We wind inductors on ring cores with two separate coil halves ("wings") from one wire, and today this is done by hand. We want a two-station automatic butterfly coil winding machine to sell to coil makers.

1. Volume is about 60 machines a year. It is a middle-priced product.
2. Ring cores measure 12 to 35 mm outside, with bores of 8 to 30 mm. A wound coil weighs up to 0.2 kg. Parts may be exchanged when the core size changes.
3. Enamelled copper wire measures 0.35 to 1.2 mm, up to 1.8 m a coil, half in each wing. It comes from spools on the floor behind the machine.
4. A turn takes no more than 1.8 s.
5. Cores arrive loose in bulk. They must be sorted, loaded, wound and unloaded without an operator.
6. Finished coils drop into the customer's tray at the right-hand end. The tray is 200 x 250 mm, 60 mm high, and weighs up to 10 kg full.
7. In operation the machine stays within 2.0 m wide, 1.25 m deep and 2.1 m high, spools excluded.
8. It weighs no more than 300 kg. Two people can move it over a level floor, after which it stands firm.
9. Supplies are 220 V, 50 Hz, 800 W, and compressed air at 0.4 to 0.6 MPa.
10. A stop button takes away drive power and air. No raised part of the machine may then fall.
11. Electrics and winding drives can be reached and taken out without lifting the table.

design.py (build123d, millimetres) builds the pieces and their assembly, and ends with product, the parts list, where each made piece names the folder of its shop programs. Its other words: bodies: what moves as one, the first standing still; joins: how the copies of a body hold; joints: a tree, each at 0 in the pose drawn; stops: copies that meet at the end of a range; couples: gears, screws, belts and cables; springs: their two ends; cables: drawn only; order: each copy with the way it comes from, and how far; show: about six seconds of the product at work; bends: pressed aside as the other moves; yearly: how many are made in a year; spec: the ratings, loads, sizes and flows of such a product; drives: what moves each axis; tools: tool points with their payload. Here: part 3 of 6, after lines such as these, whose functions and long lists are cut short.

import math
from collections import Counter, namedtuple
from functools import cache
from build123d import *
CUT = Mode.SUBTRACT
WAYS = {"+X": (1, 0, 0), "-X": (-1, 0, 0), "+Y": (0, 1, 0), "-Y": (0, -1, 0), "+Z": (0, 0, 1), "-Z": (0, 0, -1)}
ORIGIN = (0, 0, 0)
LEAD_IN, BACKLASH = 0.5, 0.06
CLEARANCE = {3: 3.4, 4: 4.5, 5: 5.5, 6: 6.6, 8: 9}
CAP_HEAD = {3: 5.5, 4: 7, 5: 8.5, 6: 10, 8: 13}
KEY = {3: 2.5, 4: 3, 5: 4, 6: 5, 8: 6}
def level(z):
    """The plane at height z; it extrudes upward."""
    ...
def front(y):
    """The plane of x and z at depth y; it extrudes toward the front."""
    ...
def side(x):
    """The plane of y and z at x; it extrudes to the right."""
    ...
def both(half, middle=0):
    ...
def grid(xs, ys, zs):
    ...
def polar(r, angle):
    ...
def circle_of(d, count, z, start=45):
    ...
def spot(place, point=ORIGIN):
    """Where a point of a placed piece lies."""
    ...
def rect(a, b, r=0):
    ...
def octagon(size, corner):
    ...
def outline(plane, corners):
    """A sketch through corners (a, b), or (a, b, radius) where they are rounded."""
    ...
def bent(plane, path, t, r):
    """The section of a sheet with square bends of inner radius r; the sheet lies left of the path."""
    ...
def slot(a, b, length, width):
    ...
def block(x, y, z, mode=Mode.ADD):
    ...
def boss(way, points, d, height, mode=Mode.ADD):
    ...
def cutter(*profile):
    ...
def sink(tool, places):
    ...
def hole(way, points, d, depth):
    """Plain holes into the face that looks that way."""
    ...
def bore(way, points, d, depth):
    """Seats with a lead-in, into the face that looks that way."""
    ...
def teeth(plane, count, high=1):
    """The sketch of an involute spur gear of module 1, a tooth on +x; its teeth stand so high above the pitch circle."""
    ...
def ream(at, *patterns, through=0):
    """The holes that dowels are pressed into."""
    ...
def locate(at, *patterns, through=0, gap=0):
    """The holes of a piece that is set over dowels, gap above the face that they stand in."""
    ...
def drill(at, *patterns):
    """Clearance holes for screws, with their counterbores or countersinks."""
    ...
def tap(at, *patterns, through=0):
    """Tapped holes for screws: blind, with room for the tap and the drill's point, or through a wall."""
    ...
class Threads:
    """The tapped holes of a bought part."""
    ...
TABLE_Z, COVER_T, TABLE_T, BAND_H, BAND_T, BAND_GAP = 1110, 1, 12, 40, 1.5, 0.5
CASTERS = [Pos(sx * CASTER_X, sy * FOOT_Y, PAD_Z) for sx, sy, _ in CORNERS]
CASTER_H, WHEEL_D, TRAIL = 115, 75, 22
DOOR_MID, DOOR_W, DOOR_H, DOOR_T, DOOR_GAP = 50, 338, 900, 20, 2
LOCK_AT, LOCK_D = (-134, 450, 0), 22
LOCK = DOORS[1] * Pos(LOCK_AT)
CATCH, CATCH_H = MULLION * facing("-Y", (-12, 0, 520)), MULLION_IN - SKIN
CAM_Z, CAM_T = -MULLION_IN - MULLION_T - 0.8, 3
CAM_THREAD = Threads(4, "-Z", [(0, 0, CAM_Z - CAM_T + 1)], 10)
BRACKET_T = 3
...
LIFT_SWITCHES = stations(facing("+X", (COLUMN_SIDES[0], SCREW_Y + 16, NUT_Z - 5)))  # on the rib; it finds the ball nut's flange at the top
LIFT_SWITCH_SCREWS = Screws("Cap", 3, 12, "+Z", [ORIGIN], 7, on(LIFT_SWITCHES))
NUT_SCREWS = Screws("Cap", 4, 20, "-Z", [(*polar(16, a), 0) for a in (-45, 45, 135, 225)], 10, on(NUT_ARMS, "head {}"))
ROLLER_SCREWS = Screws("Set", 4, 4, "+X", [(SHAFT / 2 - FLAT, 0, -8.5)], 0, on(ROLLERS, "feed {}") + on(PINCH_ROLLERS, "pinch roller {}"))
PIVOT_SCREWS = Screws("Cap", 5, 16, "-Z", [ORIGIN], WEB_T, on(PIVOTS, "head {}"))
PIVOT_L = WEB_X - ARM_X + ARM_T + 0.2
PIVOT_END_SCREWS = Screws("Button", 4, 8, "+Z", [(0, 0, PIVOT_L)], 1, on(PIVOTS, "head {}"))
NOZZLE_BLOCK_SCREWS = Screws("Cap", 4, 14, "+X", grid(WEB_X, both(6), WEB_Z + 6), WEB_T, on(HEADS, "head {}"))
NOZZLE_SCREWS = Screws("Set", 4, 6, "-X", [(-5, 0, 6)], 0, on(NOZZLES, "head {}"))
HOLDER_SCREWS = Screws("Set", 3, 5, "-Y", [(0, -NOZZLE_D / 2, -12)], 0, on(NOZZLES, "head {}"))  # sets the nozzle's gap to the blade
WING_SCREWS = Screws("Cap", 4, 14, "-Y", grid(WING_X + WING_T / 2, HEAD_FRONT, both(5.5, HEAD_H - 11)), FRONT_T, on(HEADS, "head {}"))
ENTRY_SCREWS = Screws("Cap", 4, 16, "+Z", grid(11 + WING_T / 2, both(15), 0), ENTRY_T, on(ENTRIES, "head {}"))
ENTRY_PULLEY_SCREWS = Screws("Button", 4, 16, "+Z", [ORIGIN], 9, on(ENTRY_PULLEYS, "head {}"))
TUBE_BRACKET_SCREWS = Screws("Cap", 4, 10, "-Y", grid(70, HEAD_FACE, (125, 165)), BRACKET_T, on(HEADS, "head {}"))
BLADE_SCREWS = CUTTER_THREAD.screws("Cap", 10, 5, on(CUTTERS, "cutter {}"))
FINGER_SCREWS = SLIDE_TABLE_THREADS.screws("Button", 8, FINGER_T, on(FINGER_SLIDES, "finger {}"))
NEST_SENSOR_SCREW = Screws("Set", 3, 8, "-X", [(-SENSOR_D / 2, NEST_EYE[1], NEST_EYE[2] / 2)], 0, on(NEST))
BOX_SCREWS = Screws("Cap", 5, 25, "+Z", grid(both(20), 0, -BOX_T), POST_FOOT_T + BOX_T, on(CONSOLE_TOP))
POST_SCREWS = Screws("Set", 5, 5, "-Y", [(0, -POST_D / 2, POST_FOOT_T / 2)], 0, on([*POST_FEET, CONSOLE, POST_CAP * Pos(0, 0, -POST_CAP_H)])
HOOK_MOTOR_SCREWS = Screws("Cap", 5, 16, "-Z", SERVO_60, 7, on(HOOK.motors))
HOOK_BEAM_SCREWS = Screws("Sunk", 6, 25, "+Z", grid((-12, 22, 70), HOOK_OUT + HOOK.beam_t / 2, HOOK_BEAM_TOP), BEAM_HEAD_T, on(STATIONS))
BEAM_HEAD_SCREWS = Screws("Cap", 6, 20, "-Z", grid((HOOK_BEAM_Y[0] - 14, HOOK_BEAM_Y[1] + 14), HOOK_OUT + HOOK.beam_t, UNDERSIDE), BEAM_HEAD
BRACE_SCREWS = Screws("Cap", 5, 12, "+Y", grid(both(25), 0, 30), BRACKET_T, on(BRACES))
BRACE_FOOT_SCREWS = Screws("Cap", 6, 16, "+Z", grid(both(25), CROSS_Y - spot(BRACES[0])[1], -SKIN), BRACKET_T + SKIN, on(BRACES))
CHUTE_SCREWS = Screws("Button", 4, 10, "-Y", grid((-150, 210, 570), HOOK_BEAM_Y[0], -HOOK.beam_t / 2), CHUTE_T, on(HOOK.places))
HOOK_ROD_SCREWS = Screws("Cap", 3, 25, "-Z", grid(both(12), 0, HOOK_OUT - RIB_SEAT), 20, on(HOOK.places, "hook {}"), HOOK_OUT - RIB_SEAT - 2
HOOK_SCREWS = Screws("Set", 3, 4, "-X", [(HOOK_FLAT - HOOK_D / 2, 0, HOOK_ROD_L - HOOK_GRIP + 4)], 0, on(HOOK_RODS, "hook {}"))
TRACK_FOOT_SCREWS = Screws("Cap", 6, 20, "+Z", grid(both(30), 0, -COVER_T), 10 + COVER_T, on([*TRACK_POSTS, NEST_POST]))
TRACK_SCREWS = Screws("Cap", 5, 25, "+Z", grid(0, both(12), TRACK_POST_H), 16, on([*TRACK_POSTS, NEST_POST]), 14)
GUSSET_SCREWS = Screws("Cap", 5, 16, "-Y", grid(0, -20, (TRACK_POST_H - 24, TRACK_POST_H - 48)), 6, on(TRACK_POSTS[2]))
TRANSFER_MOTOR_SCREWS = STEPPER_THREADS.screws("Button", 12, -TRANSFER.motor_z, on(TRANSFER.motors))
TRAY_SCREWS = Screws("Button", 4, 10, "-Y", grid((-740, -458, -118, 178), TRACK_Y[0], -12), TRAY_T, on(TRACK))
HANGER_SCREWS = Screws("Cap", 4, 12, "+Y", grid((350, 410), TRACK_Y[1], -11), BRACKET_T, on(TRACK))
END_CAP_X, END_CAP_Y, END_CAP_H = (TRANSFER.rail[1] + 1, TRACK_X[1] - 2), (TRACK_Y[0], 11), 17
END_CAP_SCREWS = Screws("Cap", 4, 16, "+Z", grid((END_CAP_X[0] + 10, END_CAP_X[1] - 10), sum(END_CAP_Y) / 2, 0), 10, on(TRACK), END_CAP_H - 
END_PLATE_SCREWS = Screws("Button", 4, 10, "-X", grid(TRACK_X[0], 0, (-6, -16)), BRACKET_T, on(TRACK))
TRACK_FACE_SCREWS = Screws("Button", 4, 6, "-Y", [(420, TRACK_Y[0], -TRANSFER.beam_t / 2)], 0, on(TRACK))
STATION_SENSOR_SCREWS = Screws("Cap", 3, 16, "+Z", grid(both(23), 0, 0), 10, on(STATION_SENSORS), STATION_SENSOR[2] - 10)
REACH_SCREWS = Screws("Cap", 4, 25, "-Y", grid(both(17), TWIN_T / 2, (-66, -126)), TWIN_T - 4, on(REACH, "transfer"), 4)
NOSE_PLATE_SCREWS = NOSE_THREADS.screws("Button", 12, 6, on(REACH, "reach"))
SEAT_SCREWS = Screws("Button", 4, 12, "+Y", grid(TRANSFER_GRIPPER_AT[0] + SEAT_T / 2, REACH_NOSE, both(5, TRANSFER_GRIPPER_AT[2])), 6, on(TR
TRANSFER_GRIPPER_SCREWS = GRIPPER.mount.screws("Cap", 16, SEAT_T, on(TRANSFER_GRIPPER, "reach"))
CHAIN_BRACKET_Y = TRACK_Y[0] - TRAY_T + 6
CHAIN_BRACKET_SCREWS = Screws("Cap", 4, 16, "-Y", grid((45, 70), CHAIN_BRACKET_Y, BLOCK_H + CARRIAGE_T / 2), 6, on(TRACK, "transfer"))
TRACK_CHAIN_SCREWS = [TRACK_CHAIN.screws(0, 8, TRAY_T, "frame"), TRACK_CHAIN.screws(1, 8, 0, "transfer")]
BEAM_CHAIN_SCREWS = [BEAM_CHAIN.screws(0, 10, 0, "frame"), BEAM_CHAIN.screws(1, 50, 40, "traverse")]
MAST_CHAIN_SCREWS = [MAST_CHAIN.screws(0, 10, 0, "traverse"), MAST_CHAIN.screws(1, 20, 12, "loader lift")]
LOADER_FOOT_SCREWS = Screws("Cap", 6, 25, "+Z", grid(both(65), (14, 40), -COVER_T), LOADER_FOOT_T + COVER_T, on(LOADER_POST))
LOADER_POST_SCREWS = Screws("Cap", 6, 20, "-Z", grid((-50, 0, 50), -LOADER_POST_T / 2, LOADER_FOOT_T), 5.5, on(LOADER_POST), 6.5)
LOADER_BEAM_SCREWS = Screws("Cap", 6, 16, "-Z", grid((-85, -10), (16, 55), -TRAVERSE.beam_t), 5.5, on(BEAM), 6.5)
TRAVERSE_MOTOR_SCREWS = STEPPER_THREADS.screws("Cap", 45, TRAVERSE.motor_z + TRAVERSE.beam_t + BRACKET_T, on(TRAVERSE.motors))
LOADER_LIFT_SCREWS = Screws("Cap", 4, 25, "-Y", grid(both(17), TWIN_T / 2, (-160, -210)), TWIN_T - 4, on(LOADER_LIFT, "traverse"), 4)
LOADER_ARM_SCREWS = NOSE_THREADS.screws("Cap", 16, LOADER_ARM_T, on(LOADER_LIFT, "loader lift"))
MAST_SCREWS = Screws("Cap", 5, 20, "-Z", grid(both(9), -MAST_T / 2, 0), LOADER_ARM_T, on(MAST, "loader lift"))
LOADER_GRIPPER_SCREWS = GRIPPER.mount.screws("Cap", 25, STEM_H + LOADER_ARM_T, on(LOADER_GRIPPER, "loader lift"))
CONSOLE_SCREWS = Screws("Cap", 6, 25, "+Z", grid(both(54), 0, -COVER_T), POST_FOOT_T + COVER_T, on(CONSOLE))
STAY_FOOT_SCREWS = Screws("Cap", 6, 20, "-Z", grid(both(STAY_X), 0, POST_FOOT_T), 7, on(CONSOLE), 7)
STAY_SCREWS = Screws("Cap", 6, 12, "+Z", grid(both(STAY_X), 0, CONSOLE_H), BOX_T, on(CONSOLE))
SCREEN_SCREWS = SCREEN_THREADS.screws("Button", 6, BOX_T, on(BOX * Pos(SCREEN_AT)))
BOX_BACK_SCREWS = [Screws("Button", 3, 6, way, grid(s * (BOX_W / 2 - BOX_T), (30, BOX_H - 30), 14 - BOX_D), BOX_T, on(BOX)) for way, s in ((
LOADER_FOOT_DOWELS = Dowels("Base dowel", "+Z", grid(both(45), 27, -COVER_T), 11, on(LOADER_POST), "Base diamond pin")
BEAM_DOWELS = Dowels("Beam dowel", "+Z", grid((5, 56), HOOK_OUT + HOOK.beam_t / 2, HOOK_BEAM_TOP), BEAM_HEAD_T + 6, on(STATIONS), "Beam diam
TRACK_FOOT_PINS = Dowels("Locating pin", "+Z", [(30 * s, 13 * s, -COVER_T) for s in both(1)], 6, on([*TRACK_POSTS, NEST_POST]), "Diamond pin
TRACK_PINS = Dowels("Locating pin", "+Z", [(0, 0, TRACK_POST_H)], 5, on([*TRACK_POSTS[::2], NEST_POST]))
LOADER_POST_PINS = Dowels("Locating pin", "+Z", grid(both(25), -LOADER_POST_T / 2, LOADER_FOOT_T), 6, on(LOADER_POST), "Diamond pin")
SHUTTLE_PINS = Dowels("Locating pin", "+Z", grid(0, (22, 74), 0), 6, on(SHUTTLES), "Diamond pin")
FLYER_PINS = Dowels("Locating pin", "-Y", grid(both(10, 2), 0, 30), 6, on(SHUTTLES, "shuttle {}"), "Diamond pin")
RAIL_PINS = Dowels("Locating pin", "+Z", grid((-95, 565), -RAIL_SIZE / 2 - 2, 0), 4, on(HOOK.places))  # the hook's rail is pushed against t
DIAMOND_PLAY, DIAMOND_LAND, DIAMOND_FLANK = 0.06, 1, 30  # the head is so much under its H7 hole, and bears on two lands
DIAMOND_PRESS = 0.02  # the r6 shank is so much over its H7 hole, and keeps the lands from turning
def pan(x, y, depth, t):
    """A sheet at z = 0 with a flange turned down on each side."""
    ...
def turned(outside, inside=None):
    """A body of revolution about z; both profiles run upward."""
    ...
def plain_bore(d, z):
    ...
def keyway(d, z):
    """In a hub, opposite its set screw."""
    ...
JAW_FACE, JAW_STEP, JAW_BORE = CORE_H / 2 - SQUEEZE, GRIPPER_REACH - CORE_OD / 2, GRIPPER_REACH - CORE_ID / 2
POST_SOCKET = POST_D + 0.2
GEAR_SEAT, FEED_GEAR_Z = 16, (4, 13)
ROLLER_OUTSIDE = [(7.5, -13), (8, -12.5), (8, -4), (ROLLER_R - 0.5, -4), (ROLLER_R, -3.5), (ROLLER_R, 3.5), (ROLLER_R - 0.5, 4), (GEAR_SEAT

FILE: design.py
ROLLER_INSIDE, ROLLER_GROOVE = [(4.3, -13), (4, -12.7), (4, 13.7), (4.3, 14)], (1.5, 0.12)


def make_feed_roller():
    with BuildPart() as p:
        turned(ROLLER_OUTSIDE, ROLLER_INSIDE)
        revolve(outline(Plane.XZ, rect(both(ROLLER_GROOVE[1], ROLLER_R), both(ROLLER_GROOVE[0] / 2))), Axis.Z, mode=CUT)
        tap(ROLLERS, ROLLER_SCREWS, through=6)
    return p.part


def make_feed_gear():
    with BuildPart() as p:
        extrude(teeth(level(FEED_GEAR_Z[0]), FEED_TEETH, 1.25),  # tall enough to mesh with thick wire in the nip
                FEED_GEAR_Z[1] - FEED_GEAR_Z[0])
        revolve(outline(Plane.XZ, [(0, FEED_GEAR_Z[0]), *plain_bore(GEAR_SEAT, FEED_GEAR_Z), (0, FEED_GEAR_Z[1])]), Axis.Z, mode=CUT)
    return p.part


PINCH_Z = -ARM_X
PINCH_SHAFT_OUTSIDE = [(3.5, -13), (4, -12.5), (4, PINCH_Z + 10), (5.2, PINCH_Z + 10), (5.2, PINCH_Z + 12.5), (4.7, PINCH_Z + 13)]
PINCH_FLAT = (-13, -4)


def make_pinch_shaft():
    with BuildPart() as p:
        turned(PINCH_SHAFT_OUTSIDE)
        block((SHAFT / 2 - FLAT, 5), both(4), PINCH_FLAT, CUT)
    return p.part


def make_pinch_arm():
    """A thumb draws its tab forward to open the nip for threading, until its tongue meets the front plate."""
    y, face = -ROLLER_R, SPRING_AT[1] + SPRING_L - SPRING_SEAT
    with BuildPart() as p:
        extrude(outline(side(ARM_X - ARM_T), [(PIVOT_Y - 9, PIVOT_Z - 9, 9), (PIVOT_Y + 9, PIVOT_Z - 9, 9), (PIVOT_Y + 9, FEED_Z - 22, 10), (y + 12, FEED_Z - 8, 10), (y + 12, FEED_Z + 10, 8), (face + 7, HEAD_H + 5, 20),
                                              (face + 7, TAB_TOP, 3), (face, TAB_TOP, 3), (face, HEAD_H, 1.6), (HEAD_FRONT + 3.5, HEAD_H), (HEAD_FRONT + 3.5, HEAD_H - 3), (face, HEAD_H - 3, 1.6),
                                              (face, FEED_Z + 13, 1.6), (y - 12, FEED_Z + 8, 5), (PIVOT_Y - 9, FEED_Z - 20, 10)]), ARM_T)
        bore("+X", [(ARM_X, y, FEED_Z)], PINCH_BEARING[2] - 0.01, 2 * PINCH_BEARING[3])  # N7
        hole("+X", [(ARM_X, y, FEED_Z)], 13, ARM_T)
        bore("+X", [(ARM_X, PIVOT_Y, PIVOT_Z)], SHAFT, ARM_T)
        hole("-Y", [(SPRING_AT[0], face, SPRING_Z)], SPRING_D + 0.5, SPRING_SEAT)
    return p.part


PIVOT_OUTSIDE = [(5.5, 0), (6, LEAD_IN), (6, WEB_X - ARM_X), (3.98, WEB_X - ARM_X), (3.98, PIVOT_L - LEAD_IN), (3.5, PIVOT_L)]


def make_pivot_post():
    with BuildPart() as p:
        turned(PIVOT_OUTSIDE)
        tap(PIVOTS, PIVOT_SCREWS, PIVOT_END_SCREWS)
    return p.part


def make_pinch_spring():
    with BuildPart() as p:
        turned(*([(d / 2, 0), (d / 2, SPRING_L)] for d in (SPRING_D, SPRING_D - 2 * SPRING_WIRE)))
    return p.part


def make_nozzle_block():
    with BuildPart() as p:
        extrude(outline(level(0), [(-11, -11, 3), (WEB_X, -11), (WEB_X, 11), (-11, 11, 3)]), 12)
        bore("-Z", [ORIGIN], 10, 12)
        tap(NOZZLES, NOZZLE_BLOCK_SCREWS)
        tap(NOZZLES, NOZZLE_SCREWS, through=8)
    return p.part


HOLDER_OUTSIDE = [(5, -31), (8, -27), (8, -LEAD_IN), (7.5, 0), (4.99, 0), (4.99, 11.5), (4.5, 12)]
HOLDER_INSIDE = plain_bore(NOZZLE_D, (-31, 12))


def make_nozzle_holder():
    with BuildPart() as p:
        turned(HOLDER_OUTSIDE, HOLDER_INSIDE)
        tap(NOZZLES, HOLDER_SCREWS, through=6)
    return p.part


SHEAR_FACE, SHEAR_LAND = NOZZLE_TIP - HEAD_FLOOR_T - CUTTER_SIZE / 2 - 0.05, 0.1
BLADE_FOOT = -19


def make_blade(stock=0):
    """Shears the wire against the nozzle's tip; two screws hold it square on the plate of a guided cylinder."""
    with BuildPart() as p:
        extrude(outline(front(5), [(BLADE_FOOT, 0), (SHEAR_FACE + stock, 0), (SHEAR_FACE + stock, 12.5), (SHEAR_FACE - SHEAR_LAND, 12.5), (5.5, 9.5), (5.5, 5, 1.6), (BLADE_FOOT, 5)]), 10)
        drill(CUTTERS, BLADE_SCREWS)
    return p.part


FINGER_EYE = (*spot(FINGER_SLIDES[0].inverse() * HEADS[0])[:2], -SLIDE_H)


def make_wire_finger():
    """The wire is threaded through its ceramic eyelet, which then draws the standing lead back and to the left, out of the way of flyer and hook."""
    x, y, z = FINGER_EYE
    with BuildPart() as p:
        extrude(outline(level(z - FINGER_T), [(55, 7, 3), (20, 7, 10), (x - 9, y + 5, 6), (x - 9, y - 9, 8), (x + 7, y - 9, 10), (55, -7, 3)]), FINGER_T)
        hole("+Z", [FINGER_EYE], EYELET_D, FINGER_T)
        drill(FINGER_SLIDES, FINGER_SCREWS)
    return p.part


def make_guide_arm():
    with BuildPart() as p:
        extrude(outline(side(WING_X), [(HEAD_FRONT, HEAD_H - 22), (0, HEAD_H - 22, 30), (WING_END - 24, 138, 6), (WING_END - 24, 104, 6), (WING_END, 104, 3), (WING_END, 160, 3), (0, HEAD_H, 30), (HEAD_FRONT, HEAD_H)]), WING_T)
        tap(HEADS, WING_SCREWS, ENTRY_SCREWS)
    return p.part


ENTRY_X, ENTRY_Y, ENTRY_TOP = (ENTRY_LUG[0], 20), both(26), 32


def make_entry_plate():
    """Holds the mouth of the liner, and on its lug the pulley that leads the wire into it."""
    with BuildPart() as p:
        block(ENTRY_X, ENTRY_Y, (0, ENTRY_T))
        block(ENTRY_LUG, ENTRY_Y, (ENTRY_T, ENTRY_TOP))
        hole("+Z", [LINER_AT], LINER_HOLE, ENTRY_T)
        drill(ENTRIES, ENTRY_SCREWS)
        tap(ENTRIES, ENTRY_PULLEY_SCREWS, through=ENTRY_LUG[1] - ENTRY_LUG[0])
    return p.part


def tube_bracket(corners, eyes):
    with BuildPart() as p:
        extrude(outline(front(HEAD_FACE), [(62, 172, 3), (62, 116, 3), *corners]), BRACKET_T)
        hole("+Y", [(x, HEAD_FACE, z) for x, z in eyes], 5.5, BRACKET_T)  # for hose ties
        drill(HEADS, TUBE_BRACKET_SCREWS)
    return p.part


def make_short_tube_bracket():
    return tube_bracket([(95, 116, 3), (100, 126, 3), (118, 120, 5), (128, 128, 5), (128, 180, 4), (100, 180, 10)], [(118, 131)])


def make_long_tube_bracket():
    return tube_bracket([(112, 104, 30), (150, 122, 20), (156, 160, 8), (182, 170, 3), (182, 188, 3), (160, 176, 10), (100, 180, 10)], [(174, 176), (158, 167)])


# ================================================================ belt axes
def make_tension_plate():
    with BuildPart() as p:
        extrude(outline(level(-6), rect(both(18), both(21), 2)), 6)
        for y in both(14):
            extrude(outline(level(-6), slot(0, y, 14, CLEARANCE[4])), 6, mode=CUT)
        tap(HOOK.tensioners, HOOK.idler_screws, through=6)
    return p.part


CLAMP_JAW_TOP, CLAMP_BACK_L, CLAMP_NECK = BELT_LEVEL + BELT_W / 2 + 0.5, 48, both(14)
CLAMP_FLUTES = grid([BELT_PITCH * (k + 0.5) for k in range(-CLAMP_TEETH, CLAMP_TEETH)], BELT_FACE + 0.5, CLAMP_Z[0])


def make_belt_clamp(rebated=True):
    """The teeth of both ends of the belt lie in its flutes, and the clamp plate presses them in."""
    (near, far), (low, high), nose, back = CLAMP_Y, CLAMP_Z, CLAMP_L / 2, CLAMP_BACK_L / 2
    with BuildPart() as p:
        extrude(outline(level(low), [(-nose, near), (nose, near), (nose, 30.5), (back, far), (-back, far), (-nose, 30.5)]), BLOCK_H - low)
        for x in ((-nose, CLAMP_NECK[0]), (CLAMP_NECK[1], nose)):
            block(x, CLAMP_Y, (high, BLOCK_H), CUT)
        hole("-Z", CLAMP_FLUTES, 3.2, CLAMP_JAW_TOP - low)
        tap(HOOK.clamps, HOOK.clamp_screws)
        drill(HOOK.clamps, HOOK.belt_screws)
        if rebated:
            block(both(nose), (near, BELT_FACE), (low, CLAMP_JAW_TOP), CUT)
    return p.part


def make_clamp_plate():
    with BuildPart() as p:
        extrude(outline(front(CLAMP_Y[0]), rect(both(CLAMP_L / 2), CLAMP_Z, 1)), CLAMP_PLATE_T)
        tap(HOOK.clamps, HOOK.belt_screws, through=CLAMP_PLATE_T)
    return p.part


def make_home_flag():
    """The steel target of a belt axis's home switch; it covers the switch from there to the end of the travel."""
    with BuildPart() as p:
        extrude(bent(side(-CLAMP_BACK_L / 2), [(CLAMP_Y[1], CLAMP_Z[1]), (CLAMP_Y[1], FLAG_Z), (SWITCH_Y + 6, FLAG_Z)], FLAG_T, FLAG_T), CLAMP_BACK_L)
        drill(HOOK.clamps, HOOK.belt_screws)
    return p.part

def make_hook_beam():
    with BuildPart() as p:
        extrude(outline(level(-HOOK.beam_t), rect(HOOK_BEAM_X, HOOK_BEAM_Y)), HOOK.beam_t)
        HOOK.machine_beam()
        bore("-Z", [(HOOK.motor_x, HOOK.y, -HOOK.beam_t)], SERVO_PILOT, HOOK.beam_t)
        tap(HOOK.places, HOOK_MOTOR_SCREWS, BRACE_SCREWS, through=HOOK.beam_t)
        tap(HOOK.places, HOOK_BEAM_SCREWS, CHUTE_SCREWS)
        ream(HOOK.places, BEAM_DOWELS)
        ream(HOOK.places, RAIL_PINS, through=HOOK.beam_t)
    return p.part


def make_beam_head():
    with BuildPart() as p:
        extrude(outline(level(HOOK_BEAM_TOP), rect((HOOK_BEAM_Y[0] - 24, HOOK_BEAM_Y[1] + 24), (HOOK_OUT - 2, HOOK_OUT + 2 * HOOK.beam_t), 3)), BEAM_HEAD_T)
        drill(STATIONS, HOOK_BEAM_SCREWS, BEAM_HEAD_SCREWS)
        locate(STATIONS, BEAM_DOWELS, through=BEAM_HEAD_T)
    return p.part


def make_hook_brace():
    with BuildPart() as p:
        extrude(bent(side(-38), [(0, 44), (0, 0), (50, 0)], BRACKET_T, BRACKET_T), 76)
        drill(BRACES, BRACE_SCREWS, BRACE_FOOT_SCREWS)
    return p.part


def make_wire_chute():
    """Covers the hook's drive and carries the tail tube."""
    y = HOOK_BEAM_Y[0] - CHUTE_T
    with BuildPart() as p:
        extrude(bent(side(CHUTE_X[0]), [(48, 45), (48, CHUTE_TOP), (y, CHUTE_TOP), (y, -HOOK.beam_t)], CHUTE_T, 5), CHUTE_X[1] - CHUTE_X[0])
        drill(HOOK.places, CHUTE_SCREWS)
    return p.part


SLED_X, SLED_Y, SLED_RIB, SLED_TOP, SLED_LIP = both(20), (-20, 38), both(RIB_W / 2), HOOK_OUT - RIB_SEAT, 2
TAIL_SLOT = (TAIL_TUBE_X[0] - 2 * RIB_W, HOOK.travel[1] + SLED_X[1] + RIB_W)


def tail_slot(z):
    return outline(level(z), rect(TAIL_SLOT, both(RIB_W / 2 + 0.5), RIB_W / 2 + 0.5))


def make_tail_tube():
    """The wire's tail hangs in it beside the hook rod, walled off from rail, carriage and belt; the carriage's rib fills its slot."""
    with BuildPart() as p:
        for half, mode in ((TAIL_TUBE / 2, Mode.ADD), (TAIL_TUBE / 2 - CHUTE_T, CUT)):
            extrude(outline(side(TAIL_TUBE_X[0]), rect(both(half), both(half, HOOK_OUT))), TAIL_TUBE_X[1] - TAIL_TUBE_X[0], mode=mode)
        extrude(tail_slot(HOOK_OUT - TAIL_TUBE / 2), CHUTE_T, mode=CUT)
    return p.part


def make_hook_carriage():
    """Its lip lies against the rail block's reference side, and its rib keys the rod."""
    with BuildPart() as p:
        block(SLED_X, SLED_Y, (BLOCK_H, CARRIAGE_TOP))
        block(SLED_X, SLED_RIB, (CARRIAGE_TOP, SLED_TOP))
        block(SLED_X, (SLED_Y[0], -BLOCK_W / 2), (BLOCK_H - SLED_LIP, BLOCK_H))
        drill(HOOK.places, HOOK.block_screws, HOOK.clamp_screws, HOOK_ROD_SCREWS)
    return p.part


ROD_OUTSIDE = [(HOOK_ROD_D / 2, 0), (HOOK_ROD_D / 2, HOOK_ROD_L - 8), (3, HOOK_ROD_L)]
ROD_SEAT = (-RIB_W, SLED_X[1] - SLED_X[0] + RIB_W)


def make_hook_rod():
    """Its pointed nose slides past the hanging tail."""
    with BuildPart() as p:
        turned(ROD_OUTSIDE)
        bore("+Z", [(0, 0, HOOK_ROD_L)], HOOK_D, HOOK_GRIP + 2)
        extrude(outline(front(HOOK_ROD_D / 2), rect(both(RIB_W / 2 + 0.01), ROD_SEAT, RIB_W / 2 + 0.01)), HOOK_ROD_D / 2 - RIB_SEAT, mode=CUT)
        tap(HOOK_RODS, HOOK_SCREWS, through=5)
        tap(HOOK_RODS, HOOK_ROD_SCREWS, through=HOOK_ROD_D / 2 + RIB_SEAT)
    return p.part


HOOK_FLAT_Z = both(3, 4 - HOOK_L)
HOOK_POINT = [(HOOK_D / 2, -HOOK_L), (HOOK_D / 2, -4), (0.6, 0)]
GULLET = [(THROAT_W / 2, -9, 0.85), (THROAT_W / 2, -22, 10), (-2.3, -32, 0.85), (-HOOK_D, -32, 0.85), (-HOOK_D, -8.5, 0.85), (-1.4, -10.6, 0.5)]


def make_hook():
    """Like a crochet hook: the wire falls into the long gullet at any slant, slides up behind the beak and runs round a polished saddle."""
    grooves = [rect(x, both(THROAT_W / 2), THROAT_W / 2) for x in ((SADDLE_R, HOOK_D + 1), (-HOOK_D - 1, -SADDLE_R))]
    with BuildPart() as p:
        turned(HOOK_POINT)
        extrude(outline(side(-HOOK_D), GULLET), 2 * HOOK_D, mode=CUT)
        revolve(outline(level(SADDLE_Z), grooves[0]), Axis((0, 0, SADDLE_Z), WAYS["+Y"]), 180, mode=CUT)
        for groove in grooves:
            extrude(outline(level(SADDLE_Z), groove), -SADDLE_Z, mode=CUT)
        block((HOOK_D / 2 - HOOK_FLAT, HOOK_D), both(HOOK_D), HOOK_FLAT_Z, CUT)  # turns the gullet toward the flyer
    return p.part


def motor_recess(z):
    return outline(level(z), rect((TRACK_X[0] - 14, TRANSFER.motor_x + 30), (TRANSFER.y - 30, TRACK_Y[1] + 14), 6.5))


def make_track():
    with BuildPart() as p:
        extrude(outline(level(-TRANSFER.beam_t), rect(TRACK_X, TRACK_Y)), TRANSFER.beam_t)
        TRANSFER.machine_beam()
        extrude(motor_recess(-TRANSFER.beam_t), MOTOR_RECESS, mode=CUT)
        bore("-Z", [(TRANSFER.motor_x, TRANSFER.y, TRANSFER.motor_z)], STEPPER_PILOT, -TRANSFER.motor_z)
        locate(TRACK, TRACK_PINS)
        extrude(outline(level(-TRANSFER.beam_t), slot(*spot(TRACK.inverse() * TRACK_POSTS[2])[:2], 6, 4.02)), 6, mode=CUT)  # the right-hand pin sets only the angle
        drill(TRACK, TRACK_SCREWS, TRANSFER_MOTOR_SCREWS)
        tap(TRACK, TRAY_SCREWS, HANGER_SCREWS, STATION_SENSOR_SCREWS, END_CAP_SCREWS, END_PLATE_SCREWS, TRACK_FACE_SCREWS)
        hole("+Z", [spot(TRACK.inverse() * at, (SENSOR_LEAD_X, 0, 0)) for at in STATION_SENSORS], 5.5, TRANSFER.beam_t)
    return p.part


def make_end_cap():
    """Closes the end of the rail, in front of the idler."""
    with BuildPart() as p:
        extrude(outline(level(0), rect(END_CAP_X, END_CAP_Y, 2)), END_CAP_H)
        drill(TRACK, END_CAP_SCREWS)
    return p.part


def make_end_plate():
    """Closes the track's end beside the motor's pulley."""
    with BuildPart() as p:
        extrude(outline(side(TRACK_X[0] - BRACKET_T), rect(TRACK_Y, (-TRANSFER.beam_t, 20), 3)), BRACKET_T)
        drill(TRACK, END_PLATE_SCREWS)
    return p.part


def make_track_post():
    with BuildPart() as p:
        extrude(outline(front(20), [(-38, 0), (38, 0), (38, 10), (16, 10, 8.5), (16, TRACK_POST_H), (-16, TRACK_POST_H), (-16, 10, 8.5), (-38, 10)]), 40)
        drill(TRACK_POSTS[2], TRACK_FOOT_SCREWS)
        tap(TRACK_POSTS[2], TRACK_SCREWS, GUSSET_SCREWS)
        locate(TRACK_POSTS[2], TRACK_FOOT_PINS, through=10, gap=COVER_T)
        ream(TRACK_POSTS[2], TRACK_PINS)
    return p.part


def make_track_gusset():
    with BuildPart() as p:
        extrude(outline(front(-20), [(-14, TRACK_POST_H - 60, 2), (16, TRACK_POST_H - 60, 5), (96, TRACK_POST_H - 32, 5), (96, TRACK_POST_H), (-14, TRACK_POST_H)]), 6)
        drill(TRACK_POSTS[2], GUSSET_SCREWS)
    return p.part


def make_chain_tray():
    y = TRACK_Y[0] - 2 * TRAY_T - CHAIN_WALL - CHAIN_W - 4
    with BuildPart() as p:
        extrude(bent(side(TRAY_X[0]), [(y, TRAY_FLOOR + 17), (y, TRAY_FLOOR), (TRACK_Y[0], TRAY_FLOOR), (TRACK_Y[0], -2)], TRAY_T, TRAY_T), TRAY_X[1] - TRAY_X[0])
        for x, inward, run in ((TRAY_X[0], 1, 18), (TRAY_X[1], -1, 9)):  # the back wall's ends slope off
            extrude(outline(front(TRACK_Y[0]), [(x, -2 - run), (x + inward * run, -2), (x, -2)]), TRAY_T, mode=CUT)
        drill(TRACK, TRAY_SCREWS, TRACK_CHAIN_SCREWS[0])
    return p.part


def make_bin_hanger():
    """A spare tray hangs on it; the one in use stands on the shelf, under the point where the transfer lets go."""
    with BuildPart() as p:
        extrude(outline(front(TRACK_Y[1] + BRACKET_T), [(333, -3), (333, -45, 3), (352, -62, 3), (368, -62, 2), (368, -46, 3), (402, -46, 3), (402, -65, 2), (414, -65, 3), (460, -34, 3), (460, -3)]), BRACKET_T)
        hole("-Y", [(358, TRACK_Y[1], -48), (428, TRACK_Y[1], -36)], 6.5, BRACKET_T)
        drill(TRACK, HANGER_SCREWS)
    return p.part


def make_transfer_carriage():
    with BuildPart() as p:
        extrude(outline(level(BLOCK_H), [(-52, -28, 3), (24, -28, 3), (24, CHAIN_BRACKET_Y, 4.5), (82, CHAIN_BRACKET_Y), (82, 18, 3), (30, 48, 5), (-52, 48, 3)]), CARRIAGE_T)
        drill(TRACK, TRANSFER.block_screws, TRANSFER.clamp_screws)
        tap(TRACK, REACH_SCREWS, through=CARRIAGE_T)
        tap(TRACK, CHAIN_BRACKET_SCREWS)
    return p.part


def make_chain_bracket():
    with BuildPart() as p:
        extrude(outline(front(CHAIN_BRACKET_Y), [(36, BLOCK_H - 3, 2), (82, BLOCK_H - 3, 2), (82, CARRIAGE_TOP + 4, 3), (50, 82, 3), (24, 82, 3), (24, 66, 3), (36, 50, 5)]), 6)
        drill(TRACK, CHAIN_BRACKET_SCREWS)
        tap(TRACK, TRACK_CHAIN_SCREWS[1], through=6)
    return p.part


def make_nose_plate():
    (left, right), x, z = both(TWIN_W / 2, REACH_X), TRANSFER_GRIPPER_AT[0], TRANSFER_GRIPPER_AT[2]
    with BuildPart() as p:
        extrude(outline(front(REACH_NOSE + 6), [(left, CARRIAGE_TOP + 1, 2), (x + 0.2, CARRIAGE_TOP + 1, 3.5), (x + 0.2, z - 14, 2), (x + 12, z - 14, 2), (right, CARRIAGE_TOP, 6), (right, CARRIAGE_TOP + TWIN_T, 2), (left, CARRIAGE_TOP + TWIN_T, 2)]), 6)
        drill(TRACK, NOSE_PLATE_SCREWS, SEAT_SCREWS)
    return p.part


def make_gripper_seat():
    x, y, z = TRANSFER_GRIPPER_AT
    with BuildPart() as p:
        extrude(outline(side(x), rect((y - 14, REACH_NOSE), both(20, z))), SEAT_T)
        drill(TRACK, TRANSFER_GRIPPER_SCREWS)
        tap(TRACK, SEAT_SCREWS)
    return p.part


def make_transfer_jaw():
    """Holds the ring by its faces, opposite the clamp."""
    top, step = GRIPPER.top, JAW_STEP - 1.2
    with BuildPart() as p:
        extrude(outline(front(4), [(2, top), (23, top), (23, top + 4), (9, top + 4, 1.2), (9, JAW_BORE - 4), (JAW_FACE + 1.5, JAW_BORE, 1), (JAW_FACE, JAW_BORE), (JAW_FACE, step, 1.1), (2, step)]), 8)
        drill(TRANSFER_GRIPPER, JAW_SCREWS)
    return p.part


# ================================================================ loader
def make_loader_foot():
    with BuildPart() as p:
        extrude(outline(level(0), rect(both(78), (-16, 52), 3)), LOADER_FOOT_T)
        drill(LOADER_POST, LOADER_FOOT_SCREWS, LOADER_POST_SCREWS)
        locate(LOADER_POST, LOADER_FOOT_DOWELS, through=LOADER_FOOT_T, gap=COVER_T)
        ream(LOADER_POST, LOADER_POST_PINS, through=LOADER_FOOT_T)
    return p.part


def make_loader_post():
    top = spot(BEAM)[2] + LOADER_BEAM_Y[1] - TABLE_Z - 2
    with BuildPart() as p:
        extrude(outline(front(0), [(-67, LOADER_FOOT_T), (67, LOADER_FOOT_T), (67, 300, 20), (56, 340, 20), (56, top, 3), (-52, top, 3), (-52, 340, 20), (-67, 300, 20)]), LOADER_POST_T)
        drill(LOADER_POST, LOADER_BEAM_SCREWS)
        tap(LOADER_POST, LOADER_POST_SCREWS)
        locate(LOADER_POST, LOADER_POST_PINS)
    return p.part


def make_loader_beam():
    (x0, x1), (y0, y1) = LOADER_BEAM_X, LOADER_BEAM_Y
    with BuildPart() as p:
        extrude(outline(level(-TRAVERSE.beam_t), [(x0, y0, 3), (x1 - 40, y0, 10), (x1, 8, 6), (x1, y1, 3), (2, y1, 4), (2, 99, 3), (-26, 99, 3), (-26, y1, 4), (x0, y1, 5)]), TRAVERSE.beam_t)
        TRAVERSE.machine_beam()
        drill(BEAM, TRAVERSE_MOTOR_SCREWS)
        tap(BEAM, LOADER_BEAM_SCREWS, BEAM_CHAIN_SCREWS[0], through=TRAVERSE.beam_t)
    return p.part


def make_motor_plate():
    with BuildPart() as p:
        extrude(outline(level(-TRAVERSE.beam_t - BRACKET_T), rect(both(29, TRAVERSE.motor_x), (2, LOADER_BEAM_Y[1]), 4)), BRACKET_T)
        drill(BEAM, TRAVERSE_MOTOR_SCREWS)
    return p.part


def make_loader_carriage():
    with BuildPart() as p:
        extrude(outline(level(BLOCK_H), [(-100, -22, 3), (38, -22, 3), (38, 70, 3), (-44, 70, 4.5), (-44, 154, 2), (-66, 154, 3), (-66, 94, 4.5), (-100, 94, 3)]), CARRIAGE_T)
        drill(BEAM, TRAVERSE.block_screws, TRAVERSE.clamp_screws)
        tap(BEAM, LOADER_LIFT_SCREWS, BEAM_CHAIN_SCREWS[1], MAST_CHAIN_SCREWS[0], through=CARRIAGE_T)
    return p.part


def make_loader_arm():
    with BuildPart() as p:
        extrude(outline(level(0), [(-184, -94, 4), (-64, -94, 12), (18, -32, 12), (18, 22, 4), (-18, 22, 4), (-18, -20, 12), (-82, -66, 12), (-184, -66, 4)]), LOADER_ARM_T)
        drill(LOADER_ARM, LOADER_ARM_SCREWS, MAST_SCREWS, LOADER_GRIPPER_SCREWS)
    return p.part


def make_chain_mast():
    with BuildPart() as p:
        extrude(outline(front(0), [(-15, 0), (15, 0), (15, 24, 5), (8, 34, 5), (8, 228, 5), (39, 236, 3), (39, 262, 3), (8, 270, 5), (8, 395, 3), (-8, 395, 3), (-8, 34, 5), (-15, 24, 5)]), MAST_T)
        tap(MAST, MAST_CHAIN_SCREWS[1], through=MAST_T)
        tap(MAST, MAST_SCREWS)
    return p.part


def make_gripper_stem():
    with BuildPart() as p:
        extrude(outline(level(-STEM_H), rect(both(19), both(13.5), 3)), STEM_H)
        drill(LOADER_GRIPPER, LOADER_GRIPPER_SCREWS)
    return p.part


def make_loader_jaw():
    """A pair of them opens inside the ring's bore."""
    with BuildPart() as p:
        extrude(outline(front(3.5), [(0.3, GRIPPER.top), (23, GRIPPER.top), (23, GRIPPER.top + 4), (6, GRIPPER.top + 4, 1.6), (3, 50, 10), (3, LOADER_REACH - 1), (2, LOADER_REACH), (0.3, LOADER_REACH)]), 7)
        drill(LOADER_GRIPPER, JAW_SCREWS)
    return p.part


def core_groove():
    r = CORE_OD / 2 + 0.5
    return outline(level(NEST_FLOOR), rect(both(r), (-CORE_OD / 2, NEST_L + 2 * r), r))


def make_core_track():
    """Cores from the bowl queue in its groove, the first against its round end."""
    with BuildPart() as p:
        extrude(outline(level(0), rect(both(17), (-20, NEST_L), 2)), NEST_FLOOR + NEST_RIM)
        extrude(core_groove(), NEST_RIM, mode=CUT)
        drill(NEST, TRACK_SCREWS)
        hole("-Z", [(*NEST_EYE[:2], 0)], SENSOR_SEAT, NEST_EYE[2])
        hole("-Z", [(*NEST_EYE[:2], 0)], 4.5, NEST_FLOOR)
        tap(NEST, NEST_SENSOR_SCREW, through=10)
        locate(NEST, TRACK_PINS)
    return p.part


# ================================================================ operator box
def make_operator_box():
    with BuildPart() as p:
        pan(both(BOX_W / 2), (0, BOX_H), BOX_D, BOX_T)
        for y in (0, BOX_H - BOX_T):  # top and bottom close the corners
            block(both(BOX_W / 2 - BOX_T - 0.2), (y, y + BOX_T), (-BOX_D, -3 * BOX_T))
        for x in (-BOX_W / 2, BOX_W / 2 - BOX_T):
            block((x, x + BOX_T), (BOX_T + 0.2, BOX_H - BOX_T - 0.2), (-BOX_D, -3 * BOX_T))
        extrude(outline(level(-BOX_T), rect(both(SCREEN_CUT[0] / 2, SCREEN_AT[0]), both(SCREEN_CUT[1] / 2, SCREEN_AT[1]), 2)), BOX_T, mode=CUT)
        hole("+Z", grid(BUTTON_X, BUTTON_YS, 0), BUTTON_D + 0.2, BOX_T)
        hole("-Y", [spot(BOX.inverse() * CONSOLE_TOP)], BUSH_D, BOX_H)
        drill(BOX, SCREEN_SCREWS, BOX_SCREWS, STAY_SCREWS, *BOX_BACK_SCREWS)
    return p.part


def make_box_back():
    x = BOX_W / 2 - BOX_T
    with BuildPart() as p:
        extrude(bent(front(BOX_H - BOX_T - 0.5), [(-x, 20 - BOX_D), (-x, -BOX_D), (x, -BOX_D), (x, 20 - BOX_D)], BOX_BACK_T, BOX_BACK_T), BOX_H - 2 * BOX_T - 1)
        tap(BOX, *BOX_BACK_SCREWS, through=BOX_BACK_T)
    return p.part


def make_console_foot():
    with BuildPart() as p:
        extrude(outline(level(0), rect(both(63), both(18), 2)), POST_FOOT_T)
        bore("+Z", [(0, 0, POST_FOOT_T)], POST_SOCKET, POST_FOOT_T)
        drill(CONSOLE, CONSOLE_SCREWS, STAY_FOOT_SCREWS)
        tap(CONSOLE, POST_SCREWS, through=8)
    return p.part


STAYS = [CONSOLE * Pos(x, 0, POST_FOOT_T) for x in both(STAY_X)]


def make_console_stay():
    with BuildPart() as p:
        boss("+Z", [ORIGIN], STAY_D, CONSOLE_H - POST_FOOT_T)
        tap(STAYS, STAY_FOOT_SCREWS, STAY_SCREWS)
    return p.part


# ================================================================ bought parts, to their catalogue sizes
def socket(af, z, depth):
    with BuildSketch(level(z - depth)) as hexagon:
        RegularPolygon(af / 2, 6, major_radius=False)
    extrude(hexagon.sketch, depth, mode=CUT)


@cache
def make_screw(head, d, length):
    r = d / 2
    shank = [(r - 0.1 * d, -length), (r, 0.1 * d - length)]
    with BuildPart() as p:
        if head == "Cap":
            turned([*shank, (r, 0), (CAP_HEAD[d] / 2, 0), (CAP_HEAD[d] / 2, 0.9 * d), (CAP_HEAD[d] / 2 - 0.09 * d, d)])
            socket(KEY[d], d, 0.55 * d)
        elif head == "Button":
            turned([*shank, (r, 0), (0.95 * d, 0), (0.95 * d, 0.3 * d, 0.2 * d), (0.4 * d, 0.55 * d)])
            socket(0.62 * d, 0.55 * d, 0.33 * d)
        elif head == "Sunk":
            turned([*shank, (r, -0.62 * d), (1.12 * d, 0)])
            socket(0.62 * d, 0, 0.44 * d)
        else:
            turned([*shank, (r, 0)])
            socket(0.5 * d, 0, min(0.5 * d, length / 2))
    return p.part


def make_nut(d, af, high):
    with BuildPart() as p:
        with BuildSketch():
            RegularPolygon(af / 2, 6, major_radius=False)
            Circle(d / 2, mode=CUT)
        extrude(amount=high)
    return p.part


def make_ring(inner, outer, high, z=0):
    """A washer, spacer or bearing ring."""
    with BuildPart() as p:
        turned([(outer / 2, z), (outer / 2, z + high)], [(inner / 2, z), (inner / 2, z + high)])
    return p.part


def make_inner_ring(bearing):
    return make_ring(bearing[0], bearing[1], bearing[3])


def make_outer_ring(bearing):
    return make_ring(bearing[1] + 0.4, bearing[2], bearing[3])


def make_round(*outside, bore_d=0):
    with BuildPart() as p:
        turned(list(outside), bore_d and [(bore_d / 2, outside[0][1]), (bore_d / 2, outside[-1][1])])
    return p.part


def make_dowel(d, length):
    return make_round((0.4 * d, 0), (d / 2, 0.1 * d), (d / 2, length - 0.1 * d), (0.4 * d, length))


def make_diamond_pin(d, length, head):
    """A round shank that is pressed in, and a head whose four flanks leave a land toward +y and -y."""
    r, shank, land, slope = (d - DIAMOND_PLAY) / 2, length - head, DIAMOND_LAND / 2, math.tan(math.radians(DIAMOND_FLANK))
    tip = math.sqrt(r ** 2 - land ** 2) + land / slope
    with BuildPart() as p:
        turned([(0.4 * d, 0), ((d + DIAMOND_PRESS) / 2, 0.1 * d), ((d + DIAMOND_PRESS) / 2, shank), (r, shank), (r, length - LEAD_IN), (r - LEAD_IN, length)])
        for s in both(1):
            extrude(outline(level(shank), [(s * tip * slope, 0), (0, tip), (s * d, tip), (s * d, -tip), (0, -tip)]), head, mode=CUT)
    return p.part


def make_foot():
    with BuildPart() as p:
        turned([(47, 14), (47, 17), (16, 40), (16, 44), (8, 46), (8, 150)])
        with BuildSketch(level(46)):
            RegularPolygon(10.5, 6, major_radius=False)
        extrude(amount=14)
    return p.part


def make_caster_fork():
    axle = WHEEL_D / 2 - CASTER_H
    with BuildPart() as p:
        extrude(outline(level(-3), rect(both(45), both(32), 6)), 3)
        boss("-Z", [(0, 0, -3)], 56, 16)
        for y in (-15, 18):
            extrude(outline(front(y), [(-26, -19), (-TRAIL - 12, axle + 8, 10), (-TRAIL - 8, axle - 13, 9), (-TRAIL + 10, axle - 13, 9), (20, -30, 10), (20, -19)]), 3)
        boss("+Y", [(-TRAIL, -22, axle)], 12, 44)
        drill(CASTERS, CASTER_SCREWS)
    return p.part


def make_lock_body():
    with BuildPart() as p:
        extrude(outline(level(0), rect((-26, 28), both(19), 2)), 3)
        boss("-Z", [ORIGIN], LOCK_D, 12)
        boss("-Z", [ORIGIN], 19, DOOR_T + 4)
        hole("+Z", [(0, 0, 3)], 14.1, DOOR_T + 7)
        hole("+Z", [(0, 0, 3)], 24.2, 2)
    return p.part


def make_lock_barrel():
    with BuildPart() as p:
        turned([(7, CAM_Z), (7, 1), (12, 1), (12, 4), (10, 5)])
        block(both(4), both(4), (CAM_Z - CAM_T + 1, CAM_Z))
        block(both(1, 3), both(4), (0, 5), CUT)
        CAM_THREAD.cut()
    return p.part


def make_lock_cam():
    with BuildPart() as p:
        extrude(outline(level(CAM_Z - CAM_T), slot(-11, 0, 40, 18)), CAM_T)
        block(both(4), both(4), (CAM_Z - CAM_T + 1, CAM_Z), CUT)
        drill(LOCK, CAM_SCREW)
    return p.part


def make_door_catch():
    with BuildPart() as p:
        extrude(outline(level(0), rect(both(7), both(22), 2)), CATCH_H)
        drill(CATCH, CATCH_SCREW)
    return p.part

def make_rail(span):
    with BuildPart() as p:
        half = RAIL_SIZE / 2
        extrude(outline(side(span[0]), [(-half, 0), (half, 0), (half, 6), (half - 2, 8), (half - 2, 10), (half, 12), (half, RAIL_SIZE), (-half, RAIL_SIZE), (-half, 12), (2 - half, 10), (2 - half, 8), (-half, 6)]), span[1] - span[0])
        sink(cutter((3.75, RAIL_SIZE), (3.75, RAIL_GRIP), (2.25, RAIL_GRIP), (2.25, 0)), [Pos(span[0] + x, 0) for x in rail_holes(span[1] - span[0])])
    return p.part


def make_rail_block():
    half, w = RAIL_SIZE / 2 + 0.03, BLOCK_W / 2
    with BuildPart() as p:
        block(both(20), both(w), (4.3, BLOCK_H))
        block(both(BLOCK_L / 2), both(w - 0.5), (4.3, BLOCK_H - 1))
        extrude(outline(side(-BLOCK_L / 2), [(-half, 0), (half, 0), (half, 6), (half - 2, 8), (half - 2, 10), (half, 12), (half, RAIL_SIZE + 0.03), (-half, RAIL_SIZE + 0.03), (-half, 12), (2 - half, 10), (2 - half, 8), (-half, 6)]), BLOCK_L, mode=CUT)
        BLOCK_THREADS.cut()
    return p.part


def make_buffer():
    with BuildPart() as p:
        boss("+Z", [ORIGIN], BUFFER_D, BUFFER_H)
        drill(LIFT_BUFFERS, LIFT_BUFFER_SCREWS)
    return p.part


def make_home_switch():
    with BuildPart() as p:
        extrude(outline(level(0), rect((-20, 6), both(6), 1)), 7)
        drill(LIFT_SWITCHES, LIFT_SWITCH_SCREWS)
    return p.part


def make_station_sensor():
    """Looks back at the turnover unit and tells when it has swung clear of the transfer."""
    length, thick, high = STATION_SENSOR
    with BuildPart() as p:
        extrude(outline(front(thick / 2), [(-length / 2, 0), (length / 2, 0), (length / 2, high, 2), (-length / 2, high, 2)]), thick)
        hole("+Y", grid(both(6), thick / 2, high / 2), 8, 1)  # lenses
        drill(STATION_SENSORS, STATION_SENSOR_SCREWS)
    return p.part


def make_shaft(d, length, keyed=False):
    """A motor's shaft, with the stub that runs in its case."""
    with BuildPart() as p:
        turned([(d / 2 + 2, -16), (d / 2 + 2, -8), (d / 2, -8), (d / 2, length - LEAD_IN), (d / 2 - LEAD_IN, length)])
        block((d / 2 - FLAT, d), both(d), (5, length), CUT)
        if keyed:
            width, high, _ = KEYS[d]
            extrude(outline(side(-d / 2 - high), rect(both(width / 2), (6, length - 2), width / 2)), d / 2)
    return p.part


def motor_nose(pilot, high, shaft):
    boss("+Z", [ORIGIN], pilot - 0.02, high)
    sink(cutter((shaft / 2 + 0.03, high), (shaft / 2 + 0.03, -7.97), (shaft / 2 + 2.03, -7.97), (shaft / 2 + 2.03, -16.03)), [Location()])


def servo_body(size, length, flange, holes, d, seams):
    extrude(outline(level(-flange), octagon(size, 2)), flange)
    extrude(outline(level(-length + 12), octagon(size - 2, 3)), length - 12 - flange)
    extrude(outline(level(-length), octagon(size - 6, 8)), 12)
    for x, y, _ in holes:
        extrude(outline(level(-length), rect(both(d + 2, x * 1.1), both(d + 2, y * 1.1), d)), length - flange, mode=CUT)
    for z in seams:
        extrude(outline(level(-z), octagon(size + 2, 1)) - outline(level(-z), octagon(size - 3, 3)), 0.8, mode=CUT)
    hole("+Z", holes, CLEARANCE[d], flange)


def make_servo(length):
    with BuildPart() as p:
        servo_body(60, length, 7, SERVO_60, 5, (length - 42,))
        boss("-Z", [(-16, 0, -length)], 14, 8)  # encoder plug
        block(both(10), (-42, -28), (-70, -45))  # power and brake plug
        motor_nose(SERVO_PILOT, 3, SERVO_SHAFT)
    return p.part


def make_index_servo():
    with BuildPart() as p:
        servo_body(40, 90 + INDEX_GEARBOX_L, 5, SERVO_40, 4, (INDEX_GEARBOX_L,))
        block(both(8), (-31, -18), both(20, -65 - INDEX_GEARBOX_L))  # plugs
        motor_nose(INDEX_PILOT, 2.5, SHAFT)
    return p.part


def make_stepper():
    with BuildPart() as p:
        extrude(outline(level(-10), rect(both(STEPPER_SIZE / 2), both(STEPPER_SIZE / 2), 5)), 10)
        extrude(outline(level(10 - STEPPER_L), rect(both(STEPPER_SIZE / 2 - 0.5), both(STEPPER_SIZE / 2 - 0.5), 9)), STEPPER_L - 20)
        extrude(outline(level(-STEPPER_L), rect(both(STEPPER_SIZE / 2), both(STEPPER_SIZE / 2), 11)), 10)
        hole("-Z", grid(both(20), both(20), -STEPPER_L), 5.5, 2)  # tie screws
        hole("-Z", [(0, 0, -STEPPER_L)], 38, 1.5)
        boss("-Z", [(0, 0, 1.5 - STEPPER_L)], 28, 4)  # encoder
        boss("-Z", [(0, 0, -STEPPER_L)], 9, 4)
        motor_nose(STEPPER_PILOT, 1.6, SHAFT)
        STEPPER_THREADS.cut()
    return p.part


def make_flyer_brake():
    """Sits on the rear of the flyer's stepper, hollow round the encoder."""
    with BuildPart() as p:
        extrude(outline(level(-BRAKE_L), octagon(STEPPER_SIZE, 11)), BRAKE_L)
        hole("+Z", [ORIGIN], 38, 5)
    return p.part


def make_feed_motor():
    with BuildPart() as p:
        extrude(outline(level(-41), octagon(42, 4)), 41)  # gearbox
        boss("-Z", [ORIGIN], 34, 101)
        extrude(outline(level(-75), octagon(42, 5)), 31)
        extrude(outline(level(-101), octagon(42, 3)), 23)  # encoder
        motor_nose(GEARBOX_PILOT, 2, SHAFT)
        GEARBOX_THREADS.cut()
    return p.part


def toothed_wheel(count, middle):
    r = pulley_r(count)
    turned([(r + 2.5, middle - 7), (r + 2.5, middle - 5.5), (r, middle - 5.5), (r, middle + 5.5), (r + 2.5, middle + 5.5), (r + 2.5, middle + 7)])
    hole("+Z", circle_of(2 * r - 1, count, middle + 5.5, 180 / count), 3, 11)


def pulley_thread(name):
    count, d, height, _ = PULLEYS[name]
    r = pulley_r(count) if PULLEY_SCREW_Z[name] == height else d / 2 + 6
    return Threads(4, "+X", [(r, 0, PULLEY_SCREW_Z[name])], r - d / 2 + 0.6)


def make_pulley(name, keyed=False):
    count, d, height, _ = PULLEYS[name]
    with BuildPart() as p:
        toothed_wheel(count, height)
        if PULLEY_SCREW_Z[name] < height:
            boss("+Z", [(0, 0, 4)], d + 12, height - 11)
        hole("+Z", [(0, 0, height + 7)], d, height + 3)
        pulley_thread(name).cut()
        if keyed:
            keyway(d, (0, height + 7))
    return p.part


def make_idler(count):
    with BuildPart() as p:
        toothed_wheel(count, BELT_LEVEL)
        revolve(outline(Plane.XZ, [(0, 0), (7.03, 0), (7.03, 5.97), (9.03, 5.97), (9.03, 12.03), (7.03, 12.03), (7.03, IDLER_H), (0, IDLER_H)]), Axis.Z, mode=CUT)
    return p.part


def make_belt(length, counts):
    """A belt round a wheel at the origin and another on +x."""
    with BuildPart() as p:
        for grow, mode in ((BELT_T, Mode.ADD), (0, CUT)):
            a, b = (pulley_r(n) + grow for n in counts)
            lean = math.degrees(math.acos((a - b) / length))
            (ax, ay), (bx, by) = polar(a, lean), polar(b, lean)
            with BuildSketch(level(-BELT_W / 2)):
                with BuildLine():
                    ThreePointArc((ax, ay), (-a, 0), (ax, -ay))
                    Line((ax, -ay), (length + bx, -by))
                    ThreePointArc((length + bx, -by), (length + b, 0), (length + bx, by))
                    Line((length + bx, by), (ax, ay))
                make_face()
            extrude(amount=BELT_W, mode=mode)
    return p.part


def belt_place(axis):
    return axis.at(Pos(min(axis.motor_x, axis.idler_x), axis.y, BELT_LEVEL))


def axis_belt(axis):
    # an open length whose ends meet in the clamp is drawn as a loop
    return make_belt(abs(axis.motor_x - axis.idler_x), (axis.count, axis.count))


def make_roller_ring(outer):
    race = [(31, 0), (31, 4.5), (34, 7.5), (31, 10.5), (31, RING_H)]
    with BuildPart() as p:
        if outer:
            turned([(RING_OD / 2, 0), (RING_OD / 2, RING_H)], [(r + 0.04, z) for r, z in race])
        else:
            turned(race, [(RING_BORE / 2, 0), (RING_BORE / 2, RING_H)])
        (OUTER_THREADS if outer else INNER_THREADS).cut()
    return p.part


def make_ball_screw():
    low, high = FREE_END_Z - FIXED_END_Z, COUPLING_Z + 14 - FIXED_END_Z
    return make_round((4, low + 4), (4, low + 16), (6, low + 16), (6, 0), (5, 0), (5, 38), (4, 38), (4, high))


def make_ball_nut():
    with BuildPart() as p:
        turned([(20, -10), (20, 0), (11.98, 0), (11.98, NUT_ARM_H)], [(6.03, -10), (6.03, NUT_ARM_H)])
        block(both(20), both(15), (-10, NUT_ARM_H), Mode.INTERSECT)
        drill(NUT_ARMS, NUT_SCREWS)
    return p.part


def make_screw_support(length, d, screws, places):
    """BK10 or BF10: a housing with a race for its inner sleeve."""
    with BuildPart() as p:
        extrude(outline(level(0), [(-30, -22), (30, -22), (30, 10.5), (17, 10.5), (17, 17), (-17, 17), (-17, 10.5), (-30, 10.5)]), length)
        revolve(outline(Plane.XZ, [(0, 0), (d / 2 + 3.03, 0), (d / 2 + 3.03, 6.97), (d / 2 + 6.03, 6.97), (d / 2 + 6.03, 13.03), (d / 2 + 3.03, 13.03), (d / 2 + 3.03, length), (0, length)]), Axis.Z, mode=CUT)
        drill(places, screws)
    return p.part


def make_support_sleeve(d, z):
    r = d / 2 + 3
    return make_round((r, z[0]), (r, 7), (r + 3, 7), (r + 3, 13), (r, 13), (r, z[1]), bore_d=d)


def make_coupling():
    with BuildPart() as p:
        turned([(15, 0), (15, 12), (13, 12), (13, 23), (15, 23), (15, 35)], [(4, 0), (4, 16), (SERVO_SHAFT / 2, 16), (SERVO_SHAFT / 2, 35)])
        hole("+X", grid(15, COUPLING_SCREW_Y, COUPLING_HUBS), 6, 10)  # over the heads of its clamp screws
    return p.part


def make_gripper(size):
    z, end = size.body, size.length / 2 - 2
    with BuildPart() as p:
        extrude(outline(level(0), rect(both(size.length / 2), both(size.width / 2), 2)), z)
        for x in ((0.5, end), (-end, -0.5)):
            block(x, both(4.03), (z - 6, z), CUT)
            block(x, both(6.03), (z - 6, z - 2.97), CUT)
        block(both(end), both(3.53), (z - 9, z - 2.97), CUT)
        size.mount.cut()
    return p.part


def make_gripper_finger(size):
    z, end = size.body, size.length / 2 - 2 - size.stroke
    with BuildPart() as p:
        block((0.5, end), both(6), (z - 5.97, z - 3))
        block((0.5, end), both(4), (z - 3, z + 0.03))
        block((0.5, end + 5), both(6), (z + 0.03, size.top))
        block((0.5, end), (0.5, 3.5), (z - 8.97, z - 5.97))  # its rack
        block((4 - end, 0.5), (0.5, 3.5), (z - 8.97, z - 6.5))
        size.finger.cut()
    return p.part


def make_ring_core():
    with BuildPart() as p:
        revolve(outline(Plane.XZ, rect((CORE_ID / 2, CORE_OD / 2), (0, CORE_H), CORE_EDGE)), Axis.Z)
    return p.part


def make_twin_cylinder(stroke, out, screws, place, *ports):
    """The nose's face is the origin, with the rods out by so much."""
    face = -NOSE_T - 2 - out
    with BuildPart() as p:
        extrude(outline(level(face - stroke - 53), rect(both(TWIN_W / 2), both(TWIN_T / 2), 2)), stroke + 53)
        sink(cutter((4.03, face), (4.03, face - 30), (5.03, face - 30), (5.03, face - 38 - stroke)), [Pos(x, 0) for x in both(7.5)])
        hole("-Z", grid(both(7.5), 0, face - stroke - 53), 12, 1.5)  # the bores' end caps
        drill(place, screws)
        for port in ports:
            port.cut()
    return p.part


def make_twin_rods(stroke):
    end = -NOSE_T - 2 - 38 - stroke
    with BuildPart() as p:
        extrude(outline(level(-NOSE_T), rect(both(TWIN_W / 2 - 1), both(TWIN_T / 2 - 1), 2)), NOSE_T)
        boss("+Z", grid(both(7.5), 0, end), 8, -end - NOSE_T)
        boss("+Z", grid(both(7.5), 0, end), 10, 8)
        NOSE_THREADS.cut()
    return p.part


def make_check_valve():
    with BuildPart() as p:
        turned([(2.5, -4), (2.5, 0), (5, 0), (5, 22)])
        boss("-Y", [(0, 0, 9)], 9, 18)
    return p.part


SHUTTLE_BED, SHUTTLE_TONGUE = 30, (34, 78)


def make_shuttle_slide():
    z, channel = SHUTTLE_BED, (SHUTTLE_TONGUE[0] - SHUTTLE_STROKE, SHUTTLE_TONGUE[1])
    with BuildPart() as p:
        extrude(outline(level(0), rect(both(SHUTTLE_W / 2), (SHUTTLE_NOSE + 0.5, SHUTTLE_L), 2)), z - 0.03)
        block(both(8.03), channel, (z - 8, z), CUT)
        block(both(12.03), channel, (z - 8.03, z - 3.97), CUT)
        SHUTTLE_THREADS.cut()
        locate(SHUTTLES, SHUTTLE_PINS)
    return p.part


def make_shuttle_table():
    z = SHUTTLE_BED
    with BuildPart() as p:
        extrude(outline(side(-SHUTTLE_W / 2), [(0, 6), (SHUTTLE_NOSE, 6), (SHUTTLE_NOSE, z), (SHUTTLE_L, z), (SHUTTLE_L, SHUTTLE_H), (0, SHUTTLE_H)]), SHUTTLE_W)
        block(both(8), SHUTTLE_TONGUE, (z - 4, z))
        block(both(12), SHUTTLE_TONGUE, (z - 8, z - 4))
        SHUTTLE_NOSE_THREADS.cut()
        ream(SHUTTLES, FLYER_PINS)
    return p.part


def make_tail_brush():
    """Two rows of soft tufts in a ring; the bristles are drawn as one rod to a tuft"""
    r, tips, tufts = BRUSH_D / 2 - 0.02, HOOK_ROD_D / 2 - 1.5, 18
    with BuildPart() as p:
        turned([(r, 0), (r, BRUSH_H)], [(r - 1, 0), (r - 1, BRUSH_H)])
        for row, z in enumerate((3, 6)):
            with Locations((0, 0, z)), PolarLocations(tips, tufts, row * 180 / tufts):
                Cylinder(0.5, r - tips - 0.5, rotation=(0, 90, 0), align=(Align.CENTER, Align.CENTER, Align.MIN))
    return p.part


def make_tube_plug():
    with BuildPart() as p:
        block((0, 3), both(TAIL_TUBE / 2), both(TAIL_TUBE / 2))
        extrude(outline(side(-12), rect(*[both(TAIL_TUBE / 2 - CHUTE_T)] * 2, 1)), 12)
        extrude(outline(side(-12), rect(*[both(TAIL_TUBE / 2 - 2 * CHUTE_T)] * 2, 1)), 12, mode=CUT)
    return p.part
